Hi, I'd like us to do a robot vacuum that also mops: two spinning pads, a lidar on top to find its way, and a plain charging dock with no tanks in it. It's for families in flats and small houses with hard floors and some low carpet, who want the floor done daily and don't want to fuss with the machine. Mid-priced, so cost matters but it mustn't feel cheap. Plan for 100,000 a year. We have the usual appliance maker's base: our own assembly lines, plus outside moulders, press shops, turned-part and spring makers, board assemblers and motor suppliers.

It has to pass between chair legs 400 mm apart and under furniture with 110 mm of clearance, and cross flooring strips and sills of 10 mm. Cleaning speed is 0.3 m/s. Suction is 6,000 Pa. Electrics are 14.4 V and 60 W, and we want two and a half hours of cleaning on a charge. Room for at least 300 ml of dust and 200 ml of water. Robot and dock together should stay under 4.5 kg, as people carry them upstairs.

It will bump into things all day, so 5 N on its front, from ahead or from the side, should be enough for it to notice. It will also wedge itself under sofas: whatever sticks up on top must take a 50 N push. It mustn't drive off the stairs, and the laser has to be class 1. Owners must be able to empty it, fill it and get hair out without tools. The dock runs from the 20 V, 1.5 A mains adapter we already buy, with its 5.5 x 2.1 mm plug.

## Design

## What the floor and the sofa ask for

Three loads shape the robot. The pads need steady weight on them to scrub. The wheels need enough grip to drag those pads along. The top takes 50 N when the robot wedges itself. Height is the tightest limit: lidar, tank, mop drives and floor clearance must all fit within 110 mm.

## A round body that turns on the spot

I put the two wheels on the body's middle line, so that a round robot can turn without moving sideways. The skin is 350 mm across, and the bumper's strip brings the width to 352 mm. The mops sit behind the wheels, so they wipe out the wheel tracks: the pads reach 135 mm to each side, the tyres 128 mm.

The roller lies just ahead of the axle, and the dust bin just behind it. The blower sits between the mops, with the water tank above it. The battery, 135 x 38 x 38 mm, goes between roller and caster. It can't lie between the mops, whose spindles are only 136 mm apart and whose drives take much of that.

## Letting the pads carry weight

Rigidly mounted wheels would share the weight with the caster, and the pads would only brush the floor. So each wheel hangs on an arm 55.9 mm long, pulled down by a tension spring. I estimate 9 N on each wheel and 7 to 9 N on the two pads together; the caster takes the rest. The arm can drop 28 degrees, or 26 mm at the wheel, and a switch near the end of that drop tells the robot that it has been lifted.

The wheel's three spur stages give 44/12 x 52/13 x 44/12 = 53.8 to 1. A 6,000 rpm motor then turns a 70 mm tyre at 112 rpm, or 0.41 m/s. Wet pads may drag with 0.6 x 9 = 5.4 N. Two wheels at their rated 0.2 N m push with 2 x 0.2 / 0.035 = 11.4 N, and tyres with a friction of 0.7 hold 12.6 N.

## Mop drives under a tank

Between the chassis floor and the tank's tray there are 41.5 mm. A standing motor 30.8 mm long on a 16.5 mm spur case needs 47 mm. A flat motor would fit, but at 1.5 W it is too weak: a pad carrying 4.5 N needs about 0.6 x 4.5 x 0.0475 = 0.13 N m, which is 2.4 W at 175 rpm.

So the motor lies flat and drives a 40-tooth wheel through a single-start worm. Its 6 W at 7,000 rpm is 8.2 mN m; times 40, at about half efficiency, that gives 0.16 N m. A small ball bearing at the worm's tail takes the thrust both ways. The steel spindle runs in sintered bushes above a lip seal, and a magnet holds the disc in its hexagon socket, so the owner just pulls it off.

## Picking up dust

The roller must follow the floor, so it rides in a cradle that floats by 5.7 mm. A motor fixed to the chassis would need a coupling that bends; mine rides on the cradle. A 16:40 belt and a 13:39 gear pair bring 9,200 rpm down to 1,227 rpm. A guard clips on from below, so hair comes out without tools.

A foam gasket joins the cradle to the bin. Air leaves the bin through a screen and a pleated filter. The blower is bought, brushless, and rated at 35 W and 6,000 Pa.

## Sensing knocks and stairs

The bumper floats on four pegs in V-shaped slots with 45 degree flanks, so it yields to a hit from ahead or from the side and slides home again. Ribs and a rim stop it after 4 mm, so that the pegs don't take the blow. A leaf spring pushes it forward with about 2.2 N. The model shows the spring as fitted; free, its arms lean by 15 degrees instead of 4, which sets their tips about 6 mm farther forward. Its two arms, 0.3 x 8 mm and about 40 mm long, add about 0.3 N per millimetre, so full travel takes some 3.5 N from ahead.

Four cliff sensors look down along the front half, and two more between the pads, 158 mm behind the axle and 14 mm to each side. When these see an edge that lies 45 degrees askew, the nearer tyre's outer side is still 158 - (128 - 14) = 44 mm from it. The controller lets the robot back up at no more than 0.3 m/s, so it takes about 15 mm to react, in 50 ms, and 23 mm to stop at 2 m/s²: 38 mm. Its weight lies an estimated 15 mm ahead of the axle, so it doesn't tip meanwhile.

The lidar's beam runs 85.7 mm above the floor, through four slots in a fixed guard. The guard, not the spinning head, takes the push when the robot wedges. A push at 94 mm acts 23.5 mm above the guard's four screws, which stand 59 mm apart: 50 x 23.5 / 59 = 20 N on a pair.

## Materials and tools at 100,000 a year

At this volume nearly every plastic piece is injection moulded. Chassis, frame and skins are PC-ABS, for toughness. Gear cases are glass-filled nylon, which holds the shaft centres. Where moulded gears mesh, acetal runs against nylon. Tank and bin are polycarbonate; the bin is clear, so the owner sees the dust once the top plate is off. Large walls have 0.5 degrees of draft, and faces where cavity meets core lean 3.5 degrees.

Pinions and worms are brass, hobbed or chased. Axles and spindles are cold-headed steel, ground at their bearing seats. Gaskets, flap, scraper and pads are die-cut.

## Power, leads and hoses

The pack is 14.4 V and 5.2 Ah, or 75 Wh. The run time asks for 60 x 2.5 = 150 Wh. That means a second block of cells, another 38 mm deep, and roller and caster leave no room for it. I drew the smaller pack, and the buyer has to decide on it.

The main board lies above the battery with most of its plugs along the edges. Leads run along the sides, over the wheel hoods, to the rear. One two-channel pump feeds both mops through hoses that pass under the tank. The dock's two sprung strips meet two studs under the nose.

## Building and servicing it

Wheel arms, mop drives, cradle and lidar are built aside. The chassis takes the arms, then the drives, fan, pump and cradle, then the board. The top frame is plugged in while held above the board, then screwed on from below. Shell, bumper, battery and bottom cover follow.

For the owner, the top plate lifts off its magnets and the bin lifts out; its hinge bulge lets it in one way only. The tank draws out rearward after its latch is pressed.

## Check against the brief

- **400 mm gap:** met, 352 mm, or 360 mm over the side brush's bristles. The pads sweep 379 mm when it turns, and only those soft bristles reach farther.
- **110 mm clearance:** met, 97 mm.
- **Mass:** met by estimate, 3.83 kg with the dock, before water.
- **10 mm sills:** missed where the edge meets the side brush first, otherwise to be tested. The ramp under the nose and the skids before the roller are laid out for 12 mm, but the pads must be dragged over, and the side brush hangs lower. A screw under it would be only 3 mm above the floor, so a closed hub holds it instead, 4.6 mm above the floor, and its arms are soft TPU that bends out of the way. The hub's rim still stands square from 6 mm up. Its underside must slope up to the bottom cover, at 10 mm; how the arms can then leave it below the cover has to be worked out. The caster's fork leaves the lowest 6 mm of its 20 mm roller bare; creeping up that takes 2.3 times its load of about 11 N, or 25 N against the tyres' 12.6 N. Unless a run-up proves enough, the fork must reach lower. Sills of 18 to 20 mm, common in older houses, stay out of reach.
- **0.3 m/s:** met, 0.41 m/s at rated motor speed.
- **6,000 Pa:** the blower's rating; suction at the mouth is to be tested.
- **60 W:** met by the controller, which trims the blower to hold the whole to 60 W. For 33.5 W at their shafts, wheels, mops, roller and side brush draw about 33.5 / 0.65 = 52 W, and the blower at its rating would make it 87 W; it then gets 60 - 52 = 8 W at the most. Full suction is there only while all the rest draws no more than 25 W. The mops need 2 x 2.4 / 0.5 / 0.65 = 15 W of that; whether 10 W will do for roller, wheels, side brush and electronics is to be tested.
- **Two and a half hours:** missed at 60 W, where the pack lasts 75 minutes. It is reached only at an average of 30 W, which rules out full suction. Does the buyer accept 75 minutes a charge, with about five hours' charging at 1.1 A in between, or a larger body for a second pack? That body would be about 352 + 38 = 390 mm wide and, with another 0.4 kg of cells, weigh at least 4.23 kg with the dock, so the 400 mm gap and the mass would have to be checked again.
- **Dust and water:** met, about 370 ml for 300 and an estimated 238 ml for 200.
- **5 N bump:** met by estimate from ahead. From the side, a friction of 0.3 on the flanks multiplies the force by 1.3 / 0.7, to over 5 N at full travel: to be tested, and if the switch closes too late, the leaf spring must be softer.
- **50 N on top:** only the screws are worked out, at 20 N a pair; the posts between the slots have to follow, then a test of the whole turret.
- **Stairs:** covered going back toward an edge up to 45 degrees askew; to be tested. Going forward to a square edge, the wheels stop 143 - 38 = 105 mm short, but the caster, only 18 mm behind the sensors, drops over. A quicker stop or a caster farther back has to be worked out. The pads leave no room for sensors farther out at the rear. For edges farther askew, the controller lets the robot back up only along the track that it has just driven forward.
- **Class 1 laser, 20 V adapter:** met: the ranging module is bought as class 1, and charging takes 1.1 x 16.8 = 18.5 W of the adapter's 30 W.
- **No tools:** met for bin, tank, roller and side brush; missed for the wheels, which screws hold, and for the caster, which is clipped in from inside. The brush's soft hub is 0.2 mm tighter than the axle's hexagon and grips it with an estimated 35 N, so the owner pulls it off; whether it keeps its grip is to be tested. How the caster can snap in from below and still swivel freely has to be worked out, and so has how the wheels come off by hand, as their wells leave no room to slide them off the axles.
- **Volume:** not shown yet; moulds and bought parts suit it, but cavities and line times have to be worked out.
- **Cost:** not costed.

Two more points remain open. The mops don't lift, so the owner must take them off before carpet is cleaned. Does the buyer accept that, or want lifting mops, for which at most 13 mm of height is left? The dock weighs only about 130 g, so even at a friction of 1 its rubber feet hold just 1.3 N, less than the bumper spring's 2.2 N. It needs ballast or a fixing to the wall.

The model doesn't yet have the sloping brush hub, nor a caster and wheels that come off by hand, nor a dock that stays put. Release waits for them, for the open sums and tests and for the buyer's two answers.

design.py (build123d, millimetres) builds the pieces and their assembly, and ends with product, the parts list, where each made piece names the folder of its shop programs. Its other words: bodies: what moves as one, the first standing still; joins: how the copies of a body hold; joints: a tree, each at 0 in the pose drawn; after: joints that move first; loose: taken away before the rest moves; stops: copies that meet at the end of a range; couples: gears, screws, belts and cables; followers: pushed along until they touch; rolls: how it runs on the floor; springs: their two ends; cables: drawn only; order: each copy with the way it comes from, and how far; show: about six seconds of the product at work; comes_out: pulls right out; along: threaded on before the wire is fixed; bends: pressed aside as the other moves; in_place: wound, tied or threaded where it sits; limbs: a latch, tab or flap that bends as part of its piece; yearly: how many are made in a year; spec: the ratings, loads, sizes and flows of such a product; turn: leaves its place by turning; drives: what moves each axis. Part 1 of 5:

FILE: design.py
"""Robot vacuum with lidar and two spinning mops, standing nose first at its dock. +y is forward."""
import math

from build123d import *
from build123d.topology import SkipClean


# Moulding and screws
DRAFT, STEEP, LEAD_IN = 0.5, 1.2, 2  # of large walls; of small round shells; of plugs and seats
SHUT_OFF = 3.5  # lean of the faces on which cavity and core meet
WALL, THIN, RIB = 2, 1.8, 1.4
BLEND, CORNER = WALL / 2, 1.5  # inside radii: where a wall meets its floor; between two walls
PLAY, ENTRY = 0.3, 0.4  # of moulded fits; chamfer at the mouth of a seat
BOSS, PILOT, CLEAR = 6, 2.3, 3.2  # for 2.9 thread-forming screws
SMALL_BOSS, SMALL_PILOT, SMALL_CLEAR = 5, 1.8, 2.4  # for 2.2 thread-forming screws
WELL_D, WELL_BORE = 10, 6.8  # hollow posts that take a screw head
POST_D, POST_BORE, POST_TIP = 8, 4.8, 11  # hollow posts that end in a boss
FAR = 200  # beyond the body

# Skin
BODY_R, SKIN, SKIN_Z, SKIN_TOP, SKIN_EDGE = 175, 2.4, 12, 78, 0.8
SHELL_END, BUMPER_END, GROOVE_X = -3, 8, 21
FLANGE_R, SHELL_SCREW_R, SHELL_SCREW_ANGLES = 164.4, 167.5, (-172, -152, -90, -28, -8)
GRILLE_D, GRILLE_Z, GRILLE_ROWS, GRILLE_RISE, GRILLE_COLUMNS, GRILLE_STEP = 2.6, 24, 7, 3.5, 72, 1.36
PLATE_R, PLATE_Z, PLATE_TOP = 162.5, 77, 79
PLATE_AWAY = 270  # lifted off, clear of the open bin
LIP_R, LIP_STEP_R, LIP_Z = 167.5, 171.5, 74
STRIP_R, STRIP_INNER, STRIP_Z, STRIP_TOP, BEAD_Z, BEAD = 176.3, 165, 12.2, 13.8, 10.5, 1.5
BEAD_END = 110  # the bead stops short of the nose, so that a sill passes under it
BUMPER_TRAVEL, BUMPER_FLOAT, SLOT_FLANK = 4, 3, 45  # rearward; to either side; lean of the V slots' flanks, on which the pegs slide both out and home
BUMPER_PEGS, PEG_D, TAB_RIM = [(144.5, 63), (88, 126)], 8, 2.5
PADDLE_AT, PADDLE_TURN, PADDLE_W, PADDLE_Z, PADDLE_WAY = (96.6, 122.5), 35, 13, (64.2, 67.5), (87, 115)  # a hit from ahead or from its side moves a paddle 3 mm or more
EYE_W, EYE_Z0, EYE_Z1, EYE_LEDGE = 60, 60, 72, 1.2  # window for the dock's beams
EYE_GATE = (26, 170.8, (EYE_Z0 + EYE_Z1) / 2)  # pad for the gate on the window's back
ISLAND_AT, ISLAND_TURN, ISLAND_L, ISLAND_W, ISLAND_TOP = (-101, 24.5), 77, 48, 21, 79.2
DISH_D, DISH_X, DISH_DEPTH = 13, 14, 0.15
TURRET_AT, TURRET_TURN, TURRET_W, TURRET_FOOT_W, TURRET_TOP = (-22, 8), -11, 66, 68, 97
TURRET_SIDE_R, TURRET_CORNER_R, TURRET_EDGE = 66, 19, 1.1
SLOT_Z0, SLOT_Z1, SLOT_HALF, CAP_W, CAP_T = 82, 89.3, 24.6, 62.2, 0.5

# Chassis, bottom cover and top frame
FLOOR_Z, FLOOR_TOP, REAR_R, NOSE_R, NOSE_SHIFT, RIM_TOP = 14, 16.5, 171.7, 169.5, -5.5, 35
FLOOR_EDGE = 0.8  # chamfer that clears the rear shell's inside corner
FRONT_WALL_Y, WALL_GAP_Y, WALL_GAP_HALF, RIB_TOP = -14, (56, 84), 50, 21
FLOOR_RIBS = [(44, 44, 94, 157), (77, 77, 84, 144), (22, 110, 122, 122), (70, 114, 84, 84), (46, 105.5, -19, -19), (134, 134, -38, -106)]  # from x to x, from y to y
DECK_RIBS = [(0, 150, 54, 54), (0, 124.5, 100, 100), (50, 50, 54, 151)]
COVER_R, COVER_Z, COVER_TOP, COVER_REAR, COVER_SEAT = 162, 10, 12, -55, 12.5
COVER_SCREWS = [(48, 147), (12, 100), (80, 76), (62, -23), (155, -18)]
RAMP_Y, RAMP_ANGLE, SKID_X, SKID_Y, SKID_Z = 151, 15, 30, (52.5, 55, 59, 80), 5.5  # the nose, and then the roller, ride up a 12 mm sill on these
LOW_BOSS_TOP = 24
DECK_R, DECK_Z, LEDGE_Z, LEDGE_TOP, LEDGE_R, SKIRT_Z = 161, 74.5, 71.5, 73.5, 172.2, 68
TRAY_R, TRAY_SHIFT = 171.2, -1.5  # rim of the tank's tray, at the ledge
FRAME_SCREWS = [(16, 158, 62), (114, 79.5, 62), (146, -58, 62), (95, -135, 47)]
LID_MAGNETS = [(70, 125), (122, -62)]
MAGNET_D, MAGNET_H, KEEPER_D, KEEPER_T = 6, 3, 7, 0.5
PACK_L, PACK_W, PACK_H, PACK_Y, PACK_Z = 135, 38, 38, 73.4, 14
BAY_L, BAY_W, BAY_ROOF, BAY_WINDOW_X, BATTERY_PAD_T = 138, 39.4, 53.4, -41, 2
CLIFFS, CLIFF_L, CLIFF_W, CLIFF_H = [(62, 143), (127, 92), (14, -158.4)], 16, 8, 9  # the last pair looks down between the mops
STUD_AT, STUD_D, STUD_HEAD, STUD_HEAD_T, STUD_L = (34, 147), 4.5, 9, 2.2, 14
STUD_FACE, STUD_PROUD = 5, 1.2
STUD_Z = COVER_Z - STUD_PROUD
SPEAKER_AT, SPEAKER_D, SPEAKER_Z = (-98, 102), 28, 17.5
LEAF_SCREW, LEAF_T, LEAF_R, LEAF_Y, LEAF_H, LEAF_ROOT, LEAF_ARM, LEAF_LEAN = (0, 159.5), 0.3, 1.8, 165.2, 8, 12, 32.5, 4
LEAF_FOOT_W, LEAF_FOOT_Y, LEAF_NECK = 10, 155.5, 1

# Spur train of the wheels and the side brush: module, pinion, wheel; 53.8 to 1
STAGES = [(0.5, 12, 44), (0.6, 13, 52), (0.8, 12, 44)]
SHIFT, BACKLASH = 0.3, 0.06  # profile shift of the pinions; thinning of each tooth
WHEEL_BACKLASH = 0.25  # thinning of the moulded wheels' teeth, in modules: room to swell when warm and damp
SHAFTS = [sum(m * (a + b) / 2 for m, a, b in STAGES[:k]) for k in range(4)]
ARM_L = SHAFTS[3]
NOSE_D, TAIL_D, CASE_H, CASE_TOP = 28.4, 42, 14.5, 16.5
CASE_SCREWS = [(18, 19), (18, -19), (ARM_L + 23.3, 0)]
HARD_PILOT, SEAT_GRIP, GLUE = 1.9, 0.06, 0.1  # pilot in glass-filled nylon; interference of a bearing; play of a glued seat
PIN_D, PIN_L, PINION_Z, PINION_H, PINION_BORE, KNURL = 2, 16, 3.5, 5.5, 2, 0.04
SHOULDER = 0.5  # that a pin or bush is pressed home against
LOW_FACE, HIGH_FACE, GEAR_END = (2.8, 8.8), (9.2, 13.6), 0.2
THRUST_D, THRUST_TOP = 3.6, WALL + 0.6  # pads that the gears run on, so that the scars of their gates stay clear of the floor
AXLE_D, AXLE_HEAD, AXLE_HEAD_Z, AXLE_HEAD_H, AXLE_HEX, COLLAR_Z, AXLE_END = 6, 8, 4.4, 4, 5, -9, -16
AXLE_FLANGE, FLANGE_Z = 9.5, 7.4
BEARING_D, BEARING_W, BEARING_RING, COLLAR_D = 13, 5, 8, 17  # ball bearing 686
MOTOR_D, MOTOR_L, MOTOR_BOSS, MOTOR_SHAFT, MOTOR_PITCH = 24.4, 30.8, 6.4, 2, 17  # can size 370
FLAT_MOTOR_D, FLAT_MOTOR_L = 32, 19.5  # can size 500

# Wheel modules
WHEEL_D, WHEEL_W, TRACK, RIM_D, TREAD, LUGS = 70, 20, 236, 62, 1.5, 20
AXLE_Z, SEAT_X, SLEEVE_L, STUB_D = WHEEL_D / 2, 131, 6, 8
WHEEL_MID = TRACK / 2 - SEAT_X
RISE = 1.2  # degrees from level to the upper stop: the wheels ride on their springs, and mops and caster carry the rest
DROP, LEVER_L, LEVER_W, LEVER_TOP, FINGER_R, FINGER_D = 28, 31, 8, 18.3, 27.5, 3.5
WELL_X, WELL_Y = (106.5, 130.6, 150), (-37, 38, 71.5)
WELL_PLAN = [(WELL_X[0], WELL_Y[0]), (WELL_X[2], WELL_Y[0]), (WELL_X[2], 67), (148.4, WELL_Y[2]), (WELL_X[1], WELL_Y[2]), (WELL_X[1], WELL_Y[1]), (WELL_X[0], WELL_Y[1])]
ARM_ROOF, WHEEL_ROOF, TYRE_SWEEP = 57.5, 71.8, (42.5, 26)
BOX_X, BOX_CORNER, SWEEP_X = 129.8, 7, 129.2  # hood and cowl clear the tyre's flank with all the play of the arm; the hood's corner clears the drop switch
HOOD_SCREWS = [(139, 77.2), (156, 10), (111, -42.8)]
SPRING_D, SPRING_WIRE, SPRING_POST_Y = 6.5, 0.8, -8
SPRING_X = SEAT_X + (CASE_H + LEVER_TOP) / 2
SPRING_Y, SPRING_Z = ARM_L + LEVER_L * math.sin(math.radians(DROP / 2)), AXLE_Z + LEVER_L * math.cos(math.radians(DROP / 2))
SPRING_L = SPRING_Y - SPRING_POST_Y - LEVER_W
DROP_SWITCH = (137.2, 37.5)  # it closes at 24 of the arm's 28 degrees

# Detector switch of the wheels and the bumper: it closes after 1.1 of its lever's 6.7 mm
SWITCH_T, SWITCH_PITCH, SWITCH_HINGE, SWITCH_LEVER, SWITCH_REST, SWITCH_SWING = 5.8, 6.5, (-5.4, 5.3), 10.8, 45, 40

# Caster
CASTER_Y, CASTER_D, CASTER_W, TRAIL, CASTER_PIN, CASTER_PIN_L = 132, 20, 12, 7, 3, 20
FORK_R, FORK_Z, FORK_ROOF, FORK_TOP, SWIVEL_TOP = 21.5, 6, 21, 26.5, 36
STEM_D, STEM_HEAD, STEM_TOP, CLIP_GROOVE, CLIP_T, CLIP_Z = 4, 7, 38.5, 3.2, 0.6, SWIVEL_TOP + 0.1

# Side brush
BRUSH_AT, BRUSH_TURN, BRUSH_Z, BRUSH_R, TUFT_R, TUFT_D, BRUSH_HUB = (98, 102), -25, 22, 86, 28, 3, 24  # the tips reach 8 mm beyond the bumper's side
BRUSH_FEET, TUFT_TURNS = [(40, 22.5), (66, -22), (2, -18)], (0, 120, 240)

# Roller and cradle
ROLLER_Y, ROLLER_R, ROLLER_HALF, TUBE_D, TUBE_WALL, SLEEVE_D, BLADE_TWIST = 24, 19, 77, 18, 1.5, 21, -30  # the blades' ends lead, and sweep toward the throat
BLADE_T, CHANNEL_WALL, CHANNEL_H = 1.6, 1.2, 3
TROUGH_R, TROUGH_HALF, THROAT_HALF, THROAT_Y, THROAT_Z = 22, 84.5, 32, -27, (26, 42)
PORT_HALF, PORT_RIM = 29, 6  # window in the throat's flange, and the gasket's seat round it
PIVOT_Y, PIVOT_D, PIVOT_X, FLOAT = -23, 5, (35.5, 41.5), (-3.8, 3.1)
STOP_Y, STOP_X, SEAT_END = 40, (-96.5, -91), -89.5
GUARD_Z, MOUTH_HALF, FIN_X, FIN_Y, SCRAPER_W, SCRAPER_T, SCRAPER_TIP = 3, 14, (15, 43, 74), 51, 10.5, 1, 3.3
CATCH_X, CATCH_W, CATCH_OUT, CATCH_Z, BARB = 58, 10, 2, 29, 0.6
DRIVE_TURN, DRIVE_STAGE, BELT_PITCH, BELT_TEETH, PULLEY_TEETH, BELT_W = 120, (0.6, 13, 39), 2, 55, (16, 40), 6
IDLER_X = DRIVE_STAGE[0] * (DRIVE_STAGE[1] + DRIVE_STAGE[2]) / 2
BELT_SPAN, BELT_Z, DRIVE_FACE = 25.86, 7.6, (2.3, 7)
DRIVE_MOTOR_X = IDLER_X + BELT_SPAN
DRIVE_EARS, DRIVE_SCREWS = [(IDLER_X, 19.3), (IDLER_X, -19.3)], [(31, 18), (31, -18), (0, 17.8)]
BUSH_D, BUSH_OD, BUSH_L, DRIVE_COLLAR, SQUARE = 12, 16, 6, 19.6, 6.8
BIG_MOTOR_D, BIG_MOTOR_L, BIG_MOTOR_BOSS, BIG_MOTOR_SHAFT, BIG_MOTOR_PITCH = 27.7, 37.8, 10, 2.3, 16  # can size 385

# Mops
MOP_AT, PAD_D, PAD_T, DISC_D, DISC_Z, DISC_TOP = (68, -101), 135, 5, 128, 6, 9.5
MOP_TURNS, GUTTER, DISC_HUB, PILE_T = (316, 28), (26.5, 32.5), 36, 4
STEM_POINT, SOCKET_MOUTH = (6.8, 4), 10.6  # the stem finds its socket from 1.9 mm aside
MOP_HEX, SOCKET_Z, SOCKET_DEPTH, SPINDLE_STEPS, SPINDLE_TIP = 8, 11.5, 10, (23.8, 36.5, 42.5), 6
WORM_MODULE, WORM_D, WORM_L, WORM_TEETH, WORM_FACE, WORM_Z = 0.8, 8, 12, 40, 5, 31
WORM_Y, WORM_LEAD = -(WORM_D + WORM_MODULE * WORM_TEETH) / 2, math.pi * WORM_MODULE
MOP_MOTOR_X, WORM_TAIL, MOP_CASE_TOP, SEAL_D, SEAL_T, TOP_BUSH_OD = 17.5, -9, 46, 18, 3, 10
TAIL_BEARING_D, TAIL_BEARING_W, TAIL_RING = 6, 3, 3.2  # ball bearing 692: it takes the worm's thrust both ways
MOP_SEAT, MOP_TIP, MOP_MAGNET = FLOOR_TOP + 1, SOCKET_Z + SOCKET_DEPTH - 0.1, (5, 3)
MOP_SCREWS = [(-17.6, -13), (20, -37), (40, -3)]

# Water tank and its latch
TANK_HALF, TANK_Z, TANK_TOP, TANK_FRONT, TANK_WALL, TANK_RIM = 135, 60, 76.8, -81.6, 1.5, 3.5
LATCH_W, LATCH_Z, LATCH_TOP = 27, 62.7, 77.5
SCOOP_CENTRE, SCOOP_H, SCOOP_DEPTH = (5, 2.6), 6, 2  # finger scoops beside the latch
TANK_SEAM, DIRECTOR_W, DIRECTOR_H = TANK_Z + TANK_WALL, 0.6, 0.3
GRIP_X, GRIP_Y, GRIP_Z = 42, -150, 68  # finger wells behind the rim
RAIL_W, RAIL_H, RAIL_END = 2, 2.2, -150
LATCH_PIVOT, LATCH_STUB, LATCH_SWING, TOE_Y, TOE_Z = (-160, 64), 2.5, 13, -169, 58.7
POCKET_HALF, POCKET_Y, LATCH_SPRING_Z, LATCH_SPRING_D, LATCH_WIRE = 16, -155, 71, 5.5, 0.6
GUIDE_X, GUIDE_Y, FILL_AT, FILL_D, PLUG_D, PLUG_Z = 131, -87, (100, -104), 14, 20, 75.1
OUTLET_X, OUTLET_Z, NIPPLE_D, NIPPLE_L, SOCKET_D, SOCKET_L = -118, 66.5, 5, 7, 9, 15
SOCKET_Y, SOCKET_COLLAR = TANK_FRONT + 0.4, 3.5
PICK_UP, VALVE_D, VALVE_L, VALVE_BORE = 1, 3.1, 4, 1.4
PUMP_Y, PUMP_W, PUMP_H, PUMP_INLET_Z, PUMP_SCREWS = (-94, -70), 24, 26, 34.5, [(-118, -75), (-118, -89)]
NOZZLE_AT, NOZZLE_D, NOZZLE_BORE, NOZZLE_L, HOSE_D, HOSE_BORE, HOSE_Z, HOSE_BEND = (94, -87), 3.4, 1.4, 5, 5, 2.5, 54, 7

# Bin and fan
BIN_HALF, BIN_Y, BIN_TOP, BIN_WALL, BIN_CORNER, BIN_BAY_TOP = 101.2, (-78.5, -31), 72.5, 1.6, 4, 58
FILTER_W, FILTER_T, FILTER_GAP, FILTER_RAIL, VENT_HALF, VENT_Z = 100, 9, 2, 2.7, 34, (24, 45)
SCREEN_T, SCREEN_SLOT, SCREEN_PITCH, SCREEN_ROWS = 1.2, 1, 2.4, 3
BIN_LEAD_IN, LID_Z, LID_DEPTH, LID_RIBS, WELLS_X, WELLS_Y = 1.8, 73.5, 14, (-95, 90), (4, 26), (-58, -38)
HINGE_X, HINGE_Y, HINGE_D, HINGE_HALF, HINGE_LUG, HINGE_FOOT, HINGE_PIN_L, LID_OPEN = -104.3, -57, 5.6, 13, 3.2, 58.5, 8, 96.5
NOTCH, NOTCH_W, KEEP_X, KEEP_Z, HOOK_W, HOOK_GRIP, HOOK_LEAN, HOOK_SWING = 6, 24, (99.4, 100.9), (50, 54), 16, 1, 0.3, 4  # the lid's catch opens at about 8 N
BIN_MAGNET, BIN_SENSOR, SENSOR_SIZE = (-80, -37.5), (-80, -25.5), (10, 6, 3)
GASKET_RIM, THROAT_GASKET_T, INTAKE_GASKET_T, LID_GASKET_T, FAN_SEAT_T, FLAP_T = 4, 6, 3, 1.5, 3, 0.5
DUCT_Y, DUCT_HALF, DUCT_TOP, PLENUM_D, PLENUM_TOP = (-93, -80.2), 40, 50, 52, 28
FAN_Y, FAN_D, FAN_Z, FAN_EYE, FAN_MOTOR_D, FAN_MOUTH = -127, 66, (30, 48), 28, 38, (-160, -138)
DUCT_SCREWS, HOLDER_SCREWS = [(28.5, -116), (-28.5, -116)], [(-37, -106), (37, -106), (-29, -156), (84, -140)]
EXHAUST_X, FOAM_X, FOAM_T = (36, 78), 44, 10

# Lidar
LIDAR_Z, LIDAR_BEARING, LIDAR_BEARING_Z, LIDAR_BELT_Z = 60, (20, 32, 7), 65, 68.5  # ball bearing 6804
LIDAR_PULLEYS, LIDAR_SPAN, LIDAR_TURN, CORD_D = (8, 48), 42, 195, 1.5
ROTOR_Z, ROTOR_TOP, ROTOR_R, HEAD_D, HEAD_TOP, BEAM_Z, LENS_X, LENS_D = 73, 75, 26.5, 56, 93.7, 85.7, 9, 7
GUARD_FOOT_Z, GUARD_EAR, RANGER_SCREW_X, RANGER_FOOT, COUPLER_D, COUPLER_Z, COUPLER_H = 70.5, 29.5, 19.7, 1.5, (16, 14), 69, 3
TURRET_RIB, BRACE_H = (29.5, 36), 4  # from radius to radius; rib on the base
RANGER_PLUG_Z, LIDAR_LUGS, SMALL_MOTOR_L = 80, [(41, 14), (41, -14), (-41, 24)], 12.3  # can size 300

# Boards
BOARD_T, BOARD_Z, BOARD_R, BOARD_HALF, BOARD_REAR = 1.6, 62, 151, 106, 53
BOARD_SCREWS, RECEIVER_X, SEPTUM_Y = [(88, 72), (25, 108)], 4.5, (142, 162)
KEY_BOARD, KEY_BOARD_Z, KEY_SCREWS, KEY_SWITCH_H = (-103.8, -76, 2, 46), 65.3, [(-81, 7.5), (-81, 40.5)], 5
KEY_PEGS, KEY_WEB = [(11.5, -4.6), (-11.5, -4.6)], 0.6
PLUG_LIFT, PLUG_R, PLUG_X, PLUG_Y, KEY_PLUG = 2.6, 148, 103, 56, (-89, 44)  # mouths of the side-entry plugs
REAR_PLUGS = {"keys": KEY_PLUG[0], "left wheel": -68, "bin": -56, "lidar motor": -48, "lidar": -5, "roller": 40, "right wheel": 68}  # places along x
SIDE_PLUGS = {"drop": 60, "side cliff": 69.5, "mop": 86, "rear": 98}  # places along y, on both sides
FRONT_PLUGS = {"side brush": 60, "right cliff": 66.5, "right stud": 77, "left stud": 103, "left cliff": 113.5, "speaker": 120}  # angles
BATTERY_PLUG, DOCK_PLUG = (-69.2, PACK_Y), (-22, 8)  # these face along the board's underside, and down

# Dock
DOCK_Y, DOCK_W, DOCK_D, DOCK_R, DOCK_TOP = 202, 136, 48, 17, 91
PANE_HALF, PANE_Z, PANE_R = 63.6, (42, 85), 4
DOCK_Z, DOCK_FLOOR, TONGUE_HALF, TONGUE_Y, DOCK_POST_X, DOCK_BOARD_Z = 1, 3, 46, 130, 52, 61
DOCK_BOARD, JACK_Z, JACK_D, DOCK_FEET = (114, 36), 69.1, 10, [(54, 190), (54, 214), (35, 145)]
BAFFLE_X, BAFFLE_Y, BAFFLE_T, SLIT_W, BEAM_X, BEAM_SPLAY = 3.8, (-19.5, -4), 1.6, 1.6, 12, 25  # a narrow middle beam between two splayed ones
TONGUE_T, TONGUE_W, TONGUE_R, TONGUE_ROOT, TONGUE_SCREW_Y, TONGUE_Z = 0.5, 10, 1.5, 203, 191, 7  # sprung contacts
TONGUE_RUNS, TONGUE_BENDS, TONGUE_PEG_Y, LEAD_Y = (31, 24.5, 14), (3.3, -19), 197, 201

SIDES = {"Left": -1, "Right": 1}


def both(points):
    """The points on the left and on the right."""
    return [(side * x, *rest) for x, *rest in points for side in (-1, 1)]


def polar(radius, angle):
    return radius * math.cos(math.radians(angle)), radius * math.sin(math.radians(angle))


def place(frame, x=0, y=0, z=0):
    """Where a point of a module lies in the robot."""
    return tuple((frame * Location((x, y, z))).position)


def plan(frame, points):
    return [place(frame, x, y)[:2] for x, y in points]


# Where the modules sit
ARM = {side: Plane((side * SEAT_X, ARM_L, AXLE_Z), x_dir=(0, -1, 0), z_dir=(side, 0, 0)).location for side in (-1, 1)}
BRUSH_DRIVE = Location((*BRUSH_AT, BRUSH_Z), (0, 0, BRUSH_TURN)) * Location((-ARM_L, 0, 0))
MOP = {side: Location((side * MOP_AT[0], MOP_AT[1], 0), (0, 0, turn)) for side, turn in zip((-1, 1), MOP_TURNS)}
ROLLER = Plane((0, ROLLER_Y, ROLLER_R), x_dir=(0, *polar(1, DRIVE_TURN)), z_dir=(1, 0, 0)).location
ROLLER_DRIVE = ROLLER * Location((0, 0, TROUGH_HALF))
LIDAR = Location((*TURRET_AT, 0))
TURRET = Location((*TURRET_AT, 0), (0, 0, TURRET_TURN))
LIDAR_MOTOR = Location((*polar(LIDAR_SPAN, LIDAR_TURN), LIDAR_Z), (0, 0, LIDAR_TURN + 90))
ISLAND = Location((*ISLAND_AT, 0), (0, 0, ISLAND_TURN))
DOCK = Location((0, DOCK_Y, 0))
PADDLES = [Location((side * PADDLE_AT[0], PADDLE_AT[1], 0), (0, 0, -side * PADDLE_TURN)) for side in (-1, 1)]
SWITCH_TIP = Vector(SWITCH_HINGE) + Vector(polar(SWITCH_LEVER, SWITCH_REST))
BUMP_SWITCHES = [paddle * Location((-SWITCH_TIP.X - 1, -SWITCH_TIP.Y - 0.4, BOARD_Z + BOARD_T)) for paddle in PADDLES]
ACROSS = Plane.YZ  # sketches of y and z, extruded along x
ALONG = Plane((0, 0, 0), x_dir=(1, 0, 0), z_dir=(0, -1, 0))  # sketches of x and z, extruded rearward


# Sketches
def rect(x0, x1, y0, y1, radius=0):
    with BuildSketch() as sketch:
        with Locations(((x0 + x1) / 2, (y0 + y1) / 2)):
            Rectangle(abs(x1 - x0), abs(y1 - y0))
        if radius:
            fillet(sketch.vertices(), radius)
    return sketch.sketch


def rounds(diameter, points=((0, 0),)):
    with BuildSketch() as sketch:
        with Locations(*[point[:2] for point in points]):
            Circle(diameter / 2)
    return sketch.sketch


def ring(outer, inner, points=((0, 0),)):
    return rounds(outer, points) - rounds(inner, points)


def hexagon(flats):
    with BuildSketch() as sketch:
        RegularPolygon(flats / 2, 6, major_radius=False)
    return sketch.sketch


def outline(points):
    turn = sum(a[0] * b[1] - a[1] * b[0] for a, b in zip(points, points[1:] + points[:1]))
    with BuildSketch() as sketch:
        Polygon(*(points if turn > 0 else points[::-1]), align=None)
    return sketch.sketch


def bar(start, end, width):
    """A round-ended bar from centre to centre."""
    with BuildSketch() as sketch:
        SlotCenterPoint(((start[0] + end[0]) / 2, (start[1] + end[1]) / 2), end, width)
    return sketch.sketch


def ears(points, width, toward, reach=3):
    """Screw ears that run a little way toward the body that carries them."""
    return Sketch() + [bar(p, tuple(Vector(p) + (Vector(toward(p)) - Vector(p)).normalized() * reach)[:2], width) for p in points]


def pear(first, second, span):
    """Two circles, the second at x = span, and their tangents."""
    lean = math.degrees(math.acos((first - second) / 2 / span))
    (x0, y0), (x1, y1) = polar(first / 2, lean), polar(second / 2, lean)
    with BuildSketch() as sketch:
        with BuildLine():
            ThreePointArc((x0, y0), (-first / 2, 0), (x0, -y0))
            Line((x0, -y0), (span + x1, -y1))
            ThreePointArc((span + x1, -y1), (span + second / 2, 0), (span + x1, y1))
            Line((span + x1, y1), (x0, y0))
        make_face()
    return sketch.sketch


def grown(shape, amount):
    with BuildSketch() as sketch:
        add(shape)
        offset(amount=amount, kind=Kind.INTERSECTION)
    return sketch.sketch


def eased(shape, outward, inward):
    """Rounds a plan's corners: those that point outward, and those that point inward."""
    share = lambda corner: (shape & rounds(0.2, [tuple(corner)])).area / rounds(0.2).area
    with BuildSketch() as sketch:
        add(shape)
        for radius, corners in ((outward, lambda corner: share(corner) < 0.47), (inward, lambda corner: share(corner) > 0.53)):
            fillet(sketch.vertices().filter_by(corners), radius)
    return sketch.sketch


def cove(x, z, way):
    """Section of the blend at the foot of a wall that faces one way."""
    return rect(x - way * BLEND / 2, x + way * BLEND, z - BLEND / 2, z + BLEND) - rounds(2 * BLEND, [(x + way * BLEND, z + BLEND)])


def pattern(shape, count, start=0):
    with BuildSketch() as sketch:
        with PolarLocations(0, count, start):
            add(shape)
    return sketch.sketch


def squircle(width):
    """The turret's plan: a square with bowed sides and round corners."""
    inset = (TURRET_W - width) / 2
    with BuildSketch() as sketch:
        Rectangle(width + 1, width + 1)
        for turn in range(0, 360, 90):
            with Locations(Location(polar(TURRET_SIDE_R - TURRET_W / 2, turn), turn)):
                Circle(TURRET_SIDE_R - inset, mode=Mode.INTERSECT)
        fillet(sketch.vertices(), TURRET_CORNER_R - inset)
    return sketch.sketch


def teeth(module, count, shift=0, driven=False):
    """Involute teeth of 20 degrees. A driver has a tooth toward +x, a driven wheel a gap toward -x."""
    pitch, pressure = module * count / 2, math.radians(20)
    base, tip, root = pitch * math.cos(pressure), pitch + module * (1 + shift), pitch - module * (1.25 - shift)
    involute = lambda angle: math.tan(angle) - angle
    thick = module * (math.pi / 2 + 2 * shift * math.tan(pressure)) - (WHEEL_BACKLASH * module if driven else BACKLASH)
    half = lambda r: math.degrees(thick / 2 / pitch + involute(pressure) - involute(math.acos(min(base / r, 1))))
    flank = [root, (max(base, root) + pitch) / 2, tip]
    edges, step = [], 360 / count
    for k in range(count):
        middle = k * step + (180 + step / 2) * driven
        rising, falling = ([polar(r, middle + way * half(r)) for r in flank] for way in (-1, 1))
        edges += [Edge.make_three_point_arc(*rising), Edge.make_line(rising[2], falling[2]), Edge.make_three_point_arc(*falling[::-1]),
                  Edge.make_line(falling[0], polar(root, middle + step - half(root)))]
    return Sketch([Face(Wire(edges))])


# Features
def rise(sketch, start, end, mode=Mode.ADD, draft=DRAFT, plane=Plane.XY, crown=0):
    """Extrudes a sketch from one height to another; its sides lean in by the draft as it goes, and crown rounds the far edges."""
    way = plane.z_dir * math.copysign(1, end - start)
    neutral = Plane(plane.offset(start).origin, z_dir=way)
    blocks = [extrude(face.moved(plane.offset(start).location), abs(end - start), dir=way, mode=Mode.PRIVATE).solid() for face in sketch.faces()]
    if draft:
        blocks = [block.draft([f for f in block.faces() if abs(f.normal_at().dot(way)) < 1e-6], neutral, draft) for block in blocks]
    if crown:
        blocks = [block.fillet(crown, block.faces().sort_by(Axis(neutral.origin, way))[-1].edges()).solid() for block in blocks]
    add(blocks, mode=mode)


def pocket(sketch, start, end, plane=Plane.XY, draft=DRAFT, crown=0):
    rise(sketch, start, end, Mode.SUBTRACT, draft, plane, crown)


def plate(sketch, start, end, plane=Plane.XY):
    rise(sketch, start, end, draft=0, plane=plane)


def pierce(sketch, start, end, plane=Plane.XY):
    rise(sketch, start, end, Mode.SUBTRACT, 0, plane)


def turned(points, mode=Mode.ADD):
    """Revolves a profile of radius and height about z."""
    revolve(Plane.XZ * outline(points), Axis.Z, mode=mode)


def lead_in(diameter, z, way, points=((0, 0),), size=ENTRY):
    """Chamfers the mouths of holes that run up (1) or down (-1) from z."""
    pocket(rounds(diameter + 2 * size, points), z, z + way * (size + 0.1), draft=45)


def stand(sketch, foot, top, crown=0):
    """Walls or posts that are blended into the floor they stand on, or the roof they hang from."""
    way = math.copysign(1, top - foot)
    for face in sketch.faces():
        with BuildPart(mode=Mode.PRIVATE) as wall:
            plate(rounds(4 * FAR), foot, foot - way * WALL)
            rise(face, foot, top, crown=crown)
            fillet(roots(wall, foot, way), BLEND)
            split(bisect_by=Plane((0, 0, foot), z_dir=(0, 0, way)))
        add(wall.part)


def bosses(points, start, end, small=False, floor=None):
    """Screw bosses, cored down to the wall that they stand on."""
    rise(rounds(SMALL_BOSS if small else BOSS, points), start, end)
    pocket(rounds(SMALL_PILOT if small else PILOT, points), end, start if floor is None else floor)


def posts(points, foot, floor, top):
    """Tall screw bosses, cored from below."""
    stand(rounds(POST_D, points), floor, top - POST_TIP)
    pocket(rounds(POST_BORE, points), foot, top - POST_TIP - THIN)
    bosses(points, top - POST_TIP, top)


def wells(points, foot, floor, top):
    """Hollow posts with a seat for a screw that comes from below."""
    stand(rounds(WELL_D, points), floor, top)
    pocket(rounds(WELL_BORE, points), foot, top - WALL)
    pierce(rounds(CLEAR, points), top - WALL, top)


def top_edges(builder):
    return builder.edges().group_by(Axis.Z)[-1]


def roots(builder, z, way=1):
    """The inside corners in which walls stand on a floor at z (1), or hang from a roof (-1)."""
    floors = builder.faces().filter_by(Plane.XY).filter_by(lambda face: abs(face.center().Z - z) < 0.01 and face.normal_at().Z * way > 0)
    walls = builder.faces().filter_by(lambda face: (face.center().Z - z) * way > 0.01)
    feet = set(walls.edges())
    return floors.edges().filter_by(lambda edge: edge in feet)


# Skin
def grille_holes(flats=GRILLE_D):
    """The honeycomb grille, seen from behind: the holes are alike where they meet the skin."""
    cell, holes = [polar(flats / math.sqrt(3), angle) for angle in range(30, 360, 60)], []
    for row in range(GRILLE_ROWS):
        for column in range(1 - row % 2 - GRILLE_COLUMNS // 2, GRILLE_COLUMNS // 2):
            facing, across = polar(1, (column + row % 2 / 2) * GRILLE_STEP)  # all run straight forward
            holes += outline([(BODY_R * across + x * facing, GRILLE_Z + row * GRILLE_RISE + z) for x, z in cell]).faces()
    return Sketch(holes)


def rear_half():
    return rect(-FAR, FAR, -FAR, SHELL_END)


def tank_notch():
    return rect(-TANK_HALF - 2 * PLAY, TANK_HALF + 2 * PLAY, -FAR, TANK_FRONT)


SHELL_SCREWS = [polar(SHELL_SCREW_R, angle) for angle in SHELL_SCREW_ANGLES]


def rear_wall():
    with BuildPart() as shell:
        rise(rounds(2 * BODY_R), SKIN_TOP, SKIN_Z)
        chamfer(top_edges(shell), SKIN_EDGE)
        pocket(rounds(2 * (BODY_R - SKIN)), SKIN_TOP, FLOOR_Z, crown=BLEND)
        pierce(rounds(2 * FLANGE_R) + rounds(CLEAR, SHELL_SCREWS), SKIN_Z, FLOOR_Z)
        rise(rear_half(), SKIN_Z, SKIN_TOP, Mode.INTERSECT)
        pocket(tank_notch(), SKIN_TOP, TANK_Z - PLAY)
        split(bisect_by=Plane.YZ)
        pierce(ring(2 * FAR, 2 * BODY_R - THIN) & rect(GROOVE_X, TANK_HALF, -FAR, TANK_FRONT), TANK_Z - THIN, TANK_Z)  # finger groove under the tank
        mirror(about=Plane.YZ)
    return shell.part


def make_rear_shell():
    with BuildPart() as holes:
        plate(grille_holes(), BODY_R / 2, FAR, ALONG)
    webs = [Face.make_rect(2 * FAR, 2 * FAR, Plane.XY.offset(GRILLE_Z + (row + 0.5) * GRILLE_RISE)) for row in range(GRILLE_ROWS - 1)]
    with SkipClean():  # the skin stays in bands, one to each row of holes
        first, *bands = rear_wall().split(Compound(webs), Keep.ALL).solids()
        return Part() + first.fuse(*bands) - holes.part


def front_half():
    return rect(-FAR, FAR, BUMPER_END, FAR)


def bumper_face(inset=0):
    """The bumper's outer cone, or one inside it; it leans out toward the foot."""
    return rounds(2 * (BODY_R - inset + (SKIN_TOP - STRIP_TOP) * math.tan(math.radians(DRAFT))))


def eye(inset=0):
    return rect(inset - EYE_W / 2, EYE_W / 2 - inset, EYE_Z0 + inset, EYE_Z1 - inset, 4 - inset)


def paddles():
    """A plate on two ribs before each bump switch's lever."""
    half = PADDLE_W / 2
    return Sketch() + [frame * (rect(-half, half, 0, FAR) - rect(RIB - half, half - RIB, THIN, FAR)) for frame in PADDLES]


def paddle_ways():
    return Sketch() + [rect(side * PADDLE_WAY[0], side * PADDLE_WAY[1], PADDLE_AT[1] - PADDLE_W, FAR) for side in (-1, 1)]


def make_bumper():
    with BuildPart() as bumper:
        rise(bumper_face(), STRIP_TOP, SKIN_TOP)
        chamfer(top_edges(bumper), SKIN_EDGE)
        pocket(bumper_face(SKIN), STRIP_TOP, LIP_Z, crown=BLEND)
        pierce(rounds(2 * LIP_R), LIP_Z, SKIN_TOP)
        pierce(rounds(2 * LIP_STEP_R), LIP_Z + WALL, SKIN_TOP)
        for end in (STRIP_TOP, SKIN_TOP):  # the ends have draft both ways from the lip
            pocket(rect(-FAR, FAR, -FAR, BUMPER_END), LIP_Z, end, draft=-DRAFT)
        plate(paddles() & rounds(2 * BODY_R - SKIN), *PADDLE_Z)
        plate(paddles() & ring(2 * BODY_R - SKIN, 2 * (LIP_R - 1)), LIP_Z, PADDLE_Z[1])
        pocket(rounds(2 * LIP_R), LIP_Z, PADDLE_Z[1], draft=SHUT_OFF)
        add(make_bumper_window(0), mode=Mode.SUBTRACT)
        pierce(eye(EYE_LEDGE), -FAR, -FLANGE_R, ALONG)
    return bumper.part


def make_bumper_window(play=0.05):
    """It lies on a ledge, half as deep as the skin."""
    with BuildPart() as window:
        rise(bumper_face(), STRIP_TOP, SKIN_TOP)
        pocket(bumper_face(SKIN / 2), STRIP_TOP, SKIN_TOP)
        rise(eye(play), -FAR, -FLANGE_R, Mode.INTERSECT, 0, ALONG)
        rise(rounds(3, [(EYE_GATE[0], EYE_GATE[2])]), -EYE_GATE[1] - WALL, -EYE_GATE[1], plane=ALONG)
    return window.part


def peg_slots(grow=0):
    """The leaf spring seats the pegs in the points of the Vs; a hit from any side slides them along a flank."""
    half, depth = BUMPER_FLOAT + PLAY, BUMPER_TRAVEL + 2 * PLAY
    flank = half / math.tan(math.radians(SLOT_FLANK))
    with BuildSketch() as slots:
        with Locations(*both(BUMPER_PEGS)):
            add(outline([(0, 0), (half, flank), (half, depth), (-half, depth), (-half, flank)]))
        offset(amount=PEG_D / 2 + grow)
    return slots.sketch


def bumper_tabs(grow=0):
    links = [bar((x, y + BUMPER_TRAVEL / 2), polar(STRIP_INNER, math.degrees(math.atan2(y + BUMPER_TRAVEL / 2, x))), 2 * (PEG_D + grow)) for x, y in both(BUMPER_PEGS)]
    return peg_slots(TAB_RIM + grow) + links


def make_bumper_strip():
    with BuildPart() as strip:
        plate((ring(2 * STRIP_R, 2 * STRIP_INNER) & front_half()) + bumper_tabs(), STRIP_Z, STRIP_TOP)
        plate((ring(2 * STRIP_R, 2 * (STRIP_R - BEAD)) & front_half()) - rect(-BEAD_END, BEAD_END, 0, FAR), BEAD_Z, STRIP_Z)
        plate((bumper_face(SKIN + GLUE) - bumper_face(SKIN + 1)) & front_half(), STRIP_TOP, STRIP_TOP + 1)  # locates the bumper for welding
        pierce(peg_slots(), STRIP_Z, STRIP_TOP)
    return strip.part


def island(grow=0):
    return bar(((ISLAND_W - ISLAND_L) / 2, 0), ((ISLAND_L - ISLAND_W) / 2, 0), ISLAND_W + 2 * grow)


def top_openings():
    return TURRET * squircle(TURRET_FOOT_W + 2 * PLAY) + ISLAND * island(PLAY)


def make_top_plate():
    with BuildPart() as top:
        plate(rounds(2 * PLATE_R), PLATE_Z, PLATE_TOP)
        chamfer(top_edges(top), SKIN_EDGE)
        pierce(top_openings(), PLATE_Z, PLATE_TOP)
        pierce(rounds(KEEPER_D + GLUE, both(LID_MAGNETS)), PLATE_Z, PLATE_Z + KEEPER_T)
    return top.part


def make_button_cap():
    with BuildPart() as cap:
        plate(island(), ISLAND_TOP - 1.2, ISLAND_TOP)
        chamfer(top_edges(cap), 0.3)
        pocket(rounds(DISH_D, both([(DISH_X, 0)])), ISLAND_TOP, ISLAND_TOP - DISH_DEPTH, draft=75)  # a dish on each key
        pierce(rect(-0.4, 0.4, -4, 4), ISLAND_TOP - 1.2, ISLAND_TOP)  # lit line between the keys
    return cap.part


def make_keypad():
    seat = ISLAND_TOP - 1.2
    with BuildPart() as keypad:
        plate(island(3), DECK_Z - KEY_WEB, DECK_Z)  # glued by its rim; the web inside the rim gives
        rise(island(-3), DECK_Z, seat)
        pocket(island(-4.2), DECK_Z - KEY_WEB, seat - 1.2)
        rise(rounds(4, KEY_PEGS), seat - 1.2, KEY_BOARD_Z + BOARD_T + KEY_SWITCH_H + PLAY)
    return keypad.part


# Chassis
def nose(inset=0):
    return rounds(2 * (NOSE_R - inset), [(0, NOSE_SHIFT)])


def body_plan(rear):
    """The nose stands back from the bumper by more than its travel."""
    return (nose() - rear_half()) + (rounds(2 * rear) & rear_half())


def ribs(runs):
    """Ribs on both sides of the middle."""
    return Sketch() + [rect(side * (x0 - RIB / 2), side * (x1 + RIB / 2), min(ys) - RIB / 2, max(ys) + RIB / 2) for x0, x1, *ys in runs for side in (-1, 1)]


def well_plan(side, grow=0):
    inner = outline([(side * x, y) for x, y in WELL_PLAN])
    return eased(grown(inner, grow) if grow else inner, CORNER + grow, BLEND + WALL - grow)


def tyre_sweep(side, grow=0):
    """Room for the dropped wheel, under a cowl."""
    return rect(side * (WELL_X[0] + PLAY - grow), side * (SWEEP_X + grow), WELL_Y[1] - 5, TYRE_SWEEP[0] + grow, CORNER + grow)


def trunnions(side):
    """Diameter of the seats for the arm's two trunnions, and the faces of the walls that they lie in."""
    return [(NOSE_D + PLAY, side * WELL_X[1], side * (WELL_X[1] - WALL)), (STUB_D + PLAY, side * WELL_X[2], side * (WELL_X[2] + WALL))]


def saddles(side):
    for diameter, *faces in trunnions(side):
        pierce(rounds(diameter, [(ARM_L, AXLE_Z)]), min(faces) - 1, max(faces) + 1, ACROSS)


def battery_bay(grow=0):
    return rect(-BAY_L / 2 - grow, BAY_L / 2 + grow, PACK_Y - BAY_W / 2 - grow, PACK_Y + BAY_W / 2 + grow, 2.2 + grow)


def bin_plan(grow=0):
    return rect(-BIN_HALF - grow, BIN_HALF + grow, BIN_Y[0] - grow, BIN_Y[1] + grow, BIN_CORNER + grow)


def bin_mouth(grow):
    """The lid's hinge passes at the left end only, so the bin goes in one way round."""
    return bin_plan(grow) + rect(HINGE_X - 4.2 - grow, 0, HINGE_Y - HINGE_HALF - grow, HINGE_Y + HINGE_HALF + grow, 0.5 + grow)


def cliff_frames():
    return [Location((x, y, 0), (0, 0, math.degrees(math.atan2(y, x)) + 90)) for x, y in both(CLIFFS)]


def cliff_plans(grow=0):
    return Sketch() + [frame * rect(-CLIFF_L / 2 - grow, CLIFF_L / 2 + grow, -CLIFF_W / 2 - grow, CLIFF_W / 2 + grow, 2 + grow) for frame in cliff_frames()]


def sound_holes():
    return rounds(3, [SPEAKER_AT] + plan(Location(SPEAKER_AT), [polar(r, a) for r, step in ((4.8, 60), (9.6, 30)) for a in range(0, 360, step)]))


def finger_notch():
    """Room to draw the roller's square end out of its gear."""
    return rect(STOP_X[0], 0, ROLLER_Y - 9, ROLLER_Y + 9, 3)


def cradle_opening():
    return (finger_notch() + rect(SEAT_END - 1, WELL_X[0] - WALL - PLAY, ROLLER_Y - TROUGH_R - 6, PACK_Y - BAY_W / 2 - THIN - PLAY)
            + rect(-PIVOT_X[0], PIVOT_X[0], THROAT_Y - 1.5, ROLLER_Y) + rect(PIVOT_X[1] - 1.5, WELL_X[0] - WALL - PLAY, -15, ROLLER_Y))


def arches():
    """Span along x, place along y, width and axis height of the seats for the cradle's pivots and stop."""
    lift = (STOP_Y - PIVOT_Y) * math.sin(math.radians(FLOAT[1]))
    return [(*PIVOT_X, PIVOT_Y, PIVOT_D + PLAY, ROLLER_R), (-PIVOT_X[0], -PIVOT_X[1], PIVOT_Y, PIVOT_D + PLAY, ROLLER_R),
            (SEAT_END - 1, STOP_X[0], STOP_Y - 0.2, PIVOT_D + 1.2, ROLLER_R + lift - 0.6)]


def arch_plan(x0, x1, y, width):
    return rect(x0, x1 + math.copysign(WALL, x1), y - width / 2 - WALL, y + width / 2 + WALL)


def exhaust_walls():
    y0, y1 = FAN_MOUTH[0] - PLAY, FAN_MOUTH[1] + PLAY
    corner = rect(EXHAUST_X[0], EXHAUST_X[1], y1, y1 + WALL) + rect(EXHAUST_X[1] - WALL, EXHAUST_X[1], -152, y1)
    return (corner + rect(EXHAUST_X[0], FOAM_X + FOAM_T, y0 - WALL, y0)) & rounds(2 * (REAR_R - CORNER))

def make_chassis():
    with BuildPart() as chassis:
        plate(body_plan(REAR_R), FLOOR_Z, FLOOR_TOP)
        chamfer(chassis.edges().group_by(Axis.Z)[0].filter_by(GeomType.CIRCLE).filter_by(lambda edge: edge.center().Y < SHELL_END), FLOOR_EDGE)
        # wall behind the bumper, cut down for the leaf spring, the hoods and the paddles
        rise((nose() - nose(SKIN)) & rect(-FAR, FAR, FRONT_WALL_Y, FAR), FLOOR_TOP, SKIRT_Z - PLAY)
        fillet(roots(chassis, FLOOR_TOP).sort_by(SortBy.LENGTH)[-1], BLEND)
        pocket(rect(-WALL_GAP_HALF, WALL_GAP_HALF, WALL_GAP_Y[1] + 1, FAR) + rect(-FAR, FAR, *WALL_GAP_Y), SKIRT_Z, RIM_TOP)
        pocket(paddle_ways(), SKIRT_Z, PADDLE_Z[0] - 1)
        rise(ring(2 * REAR_R, 2 * (REAR_R - WALL)) & rect(-FAR, FAR, -FAR, FRONT_WALL_Y + 1), FLOOR_TOP, RIB_TOP)
        rise(ribs(FLOOR_RIBS), FLOOR_TOP, RIB_TOP)
        # bin bay
        stand(bin_plan(PLAY + WALL) - bin_plan(PLAY / 2), FLOOR_TOP, BIN_BAY_TOP)
        pocket(rect(-THROAT_HALF - 6.5, THROAT_HALF + 6.5, BIN_Y[1] - 1, BIN_Y[1] + 4), BIN_BAY_TOP, FLOOR_TOP)
        pocket(rect(-DUCT_HALF - 1, DUCT_HALF + 1, BIN_Y[0] - 4, BIN_Y[0] + 1), BIN_BAY_TOP, FLOOR_TOP)
        # wheel wells
        for side in (-1, 1):
            stand(well_plan(side, WALL), FLOOR_TOP, AXLE_Z)
            rise(rect(side * (BIN_HALF + 1), side * WELL_X[0], WELL_Y[0] - WALL, BIN_Y[1] - 2), FLOOR_TOP, AXLE_Z)
            rise(ears([(side * x, y) for x, y in HOOD_SCREWS], BOSS, hood_root), FLOOR_TOP, AXLE_Z)
            stand(tyre_sweep(side, THIN), FLOOR_TOP, TYRE_SWEEP[1] + THIN, crown=BLEND + THIN)
            pocket(well_plan(side), FLOOR_Z, AXLE_Z)
            pocket(tyre_sweep(side), FLOOR_Z, TYRE_SWEEP[1], crown=BLEND)
            saddles(side)
        pocket(rounds(PILOT, both(HOOD_SCREWS)), AXLE_Z, FLOOR_TOP)
        # battery bay and caster well, both open below
        stand(battery_bay(THIN), FLOOR_TOP, BAY_ROOF + THIN, crown=BLEND + THIN)
        pocket(battery_bay(), FLOOR_Z, BAY_ROOF, crown=BLEND)
        pierce(rect(-BAY_L / 2 - 6, BAY_WINDOW_X, PACK_Y - 18, PACK_Y + 18, 3), BAY_ROOF - BLEND, BAY_ROOF + THIN)  # for the pack's lead and plug
        caster = [(0, CASTER_Y)]
        stand(rounds(2 * (FORK_R + 1 + THIN), caster), FLOOR_TOP, FORK_TOP + WALL, crown=BLEND + THIN)
        pocket(rounds(2 * (FORK_R + 1), caster), FLOOR_Z, FORK_TOP, crown=BLEND)
        rise(rounds(STEM_D + 2 * WALL, caster), FORK_TOP + WALL, SWIVEL_TOP)
        fillet(roots(chassis, FORK_TOP + WALL), BLEND)
        pierce(rounds(STEM_D + 0.2, caster), FORK_TOP, SWIVEL_TOP)
        # roller cradle
        for x0, x1, y, width, crown in arches():
            rise(arch_plan(x0, x1, y, width), FLOOR_Z, crown + width / 2 + THIN, draft=SHUT_OFF)
            pierce(bar((y, FLOOR_Z), (y, crown), width), x0, x1, ACROSS)
        pierce(cradle_opening(), FLOOR_Z, FLOOR_TOP + BLEND)
        # seats of drives and sensors
        bosses(plan(BRUSH_DRIVE, BRUSH_FEET), FLOOR_TOP, BRUSH_Z, small=True)
        rise(cliff_plans(RIB), FLOOR_TOP, FLOOR_TOP + 3)
        pierce(cliff_plans(GLUE / 2), FLOOR_Z, FLOOR_TOP + 3)
        plate(ring(SPEAKER_D + 2 * THIN, SPEAKER_D - 4, [SPEAKER_AT]), FLOOR_TOP, SPEAKER_Z)
        plate(ring(SPEAKER_D + 2 * THIN, SPEAKER_D + PLAY, [SPEAKER_AT]), SPEAKER_Z, SPEAKER_Z + 2)
        holes = sound_holes() + rounds(COLLAR_D + PLAY, [BRUSH_AT]) + rounds(SEAL_D + 2 * THIN + PLAY, both([MOP_AT]))
        holes += rounds(SMALL_CLEAR, plan(MOP[-1], MOP_SCREWS) + plan(MOP[1], MOP_SCREWS) + DUCT_SCREWS) + rounds(2.8, PUMP_SCREWS)
        pierce(holes, FLOOR_Z, FLOOR_TOP)
        plate(rounds(STUD_HEAD, both([STUD_AT])), STUD_Z + STUD_HEAD_T, FLOOR_TOP + 3)
        pierce(rounds(STUD_D + GLUE, both([STUD_AT])), COVER_Z, FLOOR_TOP + 3)
        rise(rounds(NOZZLE_D, both([NOZZLE_AT])), FLOOR_TOP, FLOOR_TOP + NOZZLE_L)
        rise(rounds(NOZZLE_D, both([NOZZLE_AT])), FLOOR_Z, FLOOR_Z - RIB)  # drip tips
        pierce(rounds(NOZZLE_BORE, both([NOZZLE_AT])), FLOOR_Z - RIB, FLOOR_TOP + NOZZLE_L)
        stand(exhaust_walls(), FLOOR_TOP, FAN_Z[1])
        rise(rect(EXHAUST_X[0], EXHAUST_X[0] + WALL, FAN_MOUTH[0] - 1, FAN_MOUTH[1] + 1), FLOOR_TOP, FAN_Z[0] - PLAY)
        # posts and bosses
        rise(rounds(BOSS, both(COVER_SCREWS) + SHELL_SCREWS), FLOOR_TOP, LOW_BOSS_TOP)
        x, y = COVER_SCREWS[-1]  # this boss leans on the wheel well
        rise(Sketch() + [rect(side * (WELL_X[2] + 1), side * x, y - WALL, y + WALL) for side in (-1, 1)], FLOOR_TOP, LOW_BOSS_TOP)
        pocket(rounds(PILOT, both(COVER_SCREWS) + SHELL_SCREWS), FLOOR_Z, LOW_BOSS_TOP - 1.2)
        rise(bar(LEAF_SCREW, (0, NOSE_R + NOSE_SHIFT - 3), SMALL_BOSS), FLOOR_TOP, RIM_TOP)
        pocket(rounds(SMALL_PILOT, [LEAF_SCREW]), RIM_TOP, FLOOR_TOP + 3)
        posts(both(BOARD_SCREWS), FLOOR_Z, FLOOR_TOP, BOARD_Z)
        posts(HOLDER_SCREWS, FLOOR_Z, FLOOR_TOP, FAN_Z[1])
        for x, y, top in FRAME_SCREWS:
            wells(both([(x, y)]), FLOOR_Z, FLOOR_TOP, top)
        pocket(front_half() - nose(), FLOOR_TOP, FLOOR_TOP + BLEND, draft=-DRAFT)  # the blends end in the nose's wall
    return chassis.part


def hood_root(point):
    """The place on the wheel well's wall that carries an ear."""
    x, y = point
    return (x, 0) if abs(x) < WELL_X[2] else (0, y)


def buffer(inset=0):
    return rounds(2 * (STRIP_INNER - BUMPER_FLOAT - inset), [(0, BUMPER_FLOAT - BUMPER_TRAVEL)])


def nose_ramp(foot):
    """The wedge under a slope that rises forward from a height."""
    with BuildPart() as wedge:
        plate(outline([(RAMP_Y, foot), (BODY_R, foot), (BODY_R, foot + (BODY_R - RAMP_Y) * math.tan(math.radians(RAMP_ANGLE)))]), -FAR, FAR, ACROSS)
    return wedge.part


def make_bottom_cover():
    with BuildPart() as cover:
        shape = (rounds(2 * COVER_R) & rect(-FAR, FAR, COVER_REAR, FAR)) - rounds(PAD_D + 3, [MOP_AT]) - rounds(PAD_D + 3, [(-MOP_AT[0], MOP_AT[1])])
        plate(shape, COVER_Z, COVER_TOP)
        plate((shape - grown(shape, -RIB)) & rear_half(), COVER_TOP, FLOOR_Z)
        # the bumper's strip bottoms on a rim, so that the pegs only guide it
        plate(((buffer() - buffer(SKIN)) & front_half()) - bumper_tabs(BUMPER_TRAVEL + PLAY) - cliff_plans(WALL), COVER_TOP, FLOOR_Z)
        plate(rounds(WELL_D, both(COVER_SCREWS)) + ring(PEG_D, PEG_D - 2 * THIN, both(BUMPER_PEGS)), COVER_TOP, FLOOR_Z)
        add(nose_ramp(COVER_TOP) & extrude(Plane.XY.offset(COVER_TOP) * buffer(RIB), WALL, mode=Mode.PRIVATE))
        add(nose_ramp(COVER_Z), mode=Mode.SUBTRACT)
        pierce(rect(-FAR, FAR, RAMP_Y + 1, FAR) - buffer(), COVER_Z, COVER_TOP)
        skid = outline(list(zip(SKID_Y, (COVER_Z, SKID_Z, SKID_Z, COVER_Z))))
        for x, _ in both([(SKID_X, 0)]):
            add(lying(skid, x - THIN / 2, x + THIN / 2, COVER_Z, SKID_Z))
        pierce(rounds(WELL_BORE, both(COVER_SCREWS)), COVER_Z, COVER_SEAT)
        pierce(rounds(CLEAR, both(COVER_SCREWS)), COVER_SEAT, FLOOR_Z)
        for x in (-50, -12, 12, 50):  # ribs that carry the battery
            plate(rect(x - RIB / 2, x + RIB / 2, PACK_Y - PACK_W / 2, PACK_Y + PACK_W / 2 + 3.6), COVER_TOP, PACK_Z)
        drop = (STOP_Y - PIVOT_Y) * math.sin(math.radians(FLOAT[0]))
        for (x0, x1, y, _, _), gap in zip(arches(), (PLAY / 2, PLAY / 2, -drop)):  # keepers under the cradle's pivots and stop
            rise(rect((x0 + x1) / 2 - 1.2, (x0 + x1) / 2 + 1.2, y - 2.2, y + 2.2), COVER_TOP, ROLLER_R - PIVOT_D / 2 - gap)
        windows = rect(SEAT_END - 1, WELL_X[0] - 3, ROLLER_Y - TROUGH_R - 4.2, FIN_Y + 0.8, 3) + rect(-PIVOT_X[0], PIVOT_X[0], THROAT_Y - 1, ROLLER_Y, 1) + finger_notch()
        for side in (-1, 1):
            windows += rect(side * WELL_X[0], side * WELL_X[1], -33.5, TYRE_SWEEP[0] + 0.5, 2) + rect(side * (WELL_X[1] - 4), side * WELL_X[2], -26, 54, 2)
        windows += rounds(2 * FORK_R + 2, [(0, CASTER_Y)]) + rounds(BRUSH_HUB + 2, [BRUSH_AT]) + rounds(STUD_HEAD + 1, both([STUD_AT]))
        pierce(windows + cliff_plans(PLAY) + sound_holes(), COVER_Z, FLOOR_Z)
    return cover.part


def tray_plan(grow=0):
    return rect(-TANK_HALF - 2 * PLAY - grow, TANK_HALF + 2 * PLAY + grow, -FAR, TANK_FRONT + 2 * PLAY + grow)


def tank_guides():
    return Sketch() + [rect(side * (GUIDE_X + PLAY), side * (TANK_HALF + 1), GUIDE_Y + 1, TANK_FRONT + 1) for side in (-1, 1)]


def guide_windows():
    """The core forms the guides' undersides through these; they widen toward the tray's floor."""
    with BuildPart() as windows:
        rise(tank_guides(), DECK_Z, TANK_Z - WALL, draft=-SHUT_OFF)
        rise(tray_plan(0.2), TANK_Z - WALL, DECK_Z, Mode.INTERSECT)
    return windows.part


def tray_rim():
    """The tray's open side leans in from the ledge."""
    with BuildPart() as cone:
        rise(rounds(2 * TRAY_R, [(0, TRAY_SHIFT)]), LEDGE_Z, TANK_Z - WALL, draft=SHUT_OFF)
    return cone.part
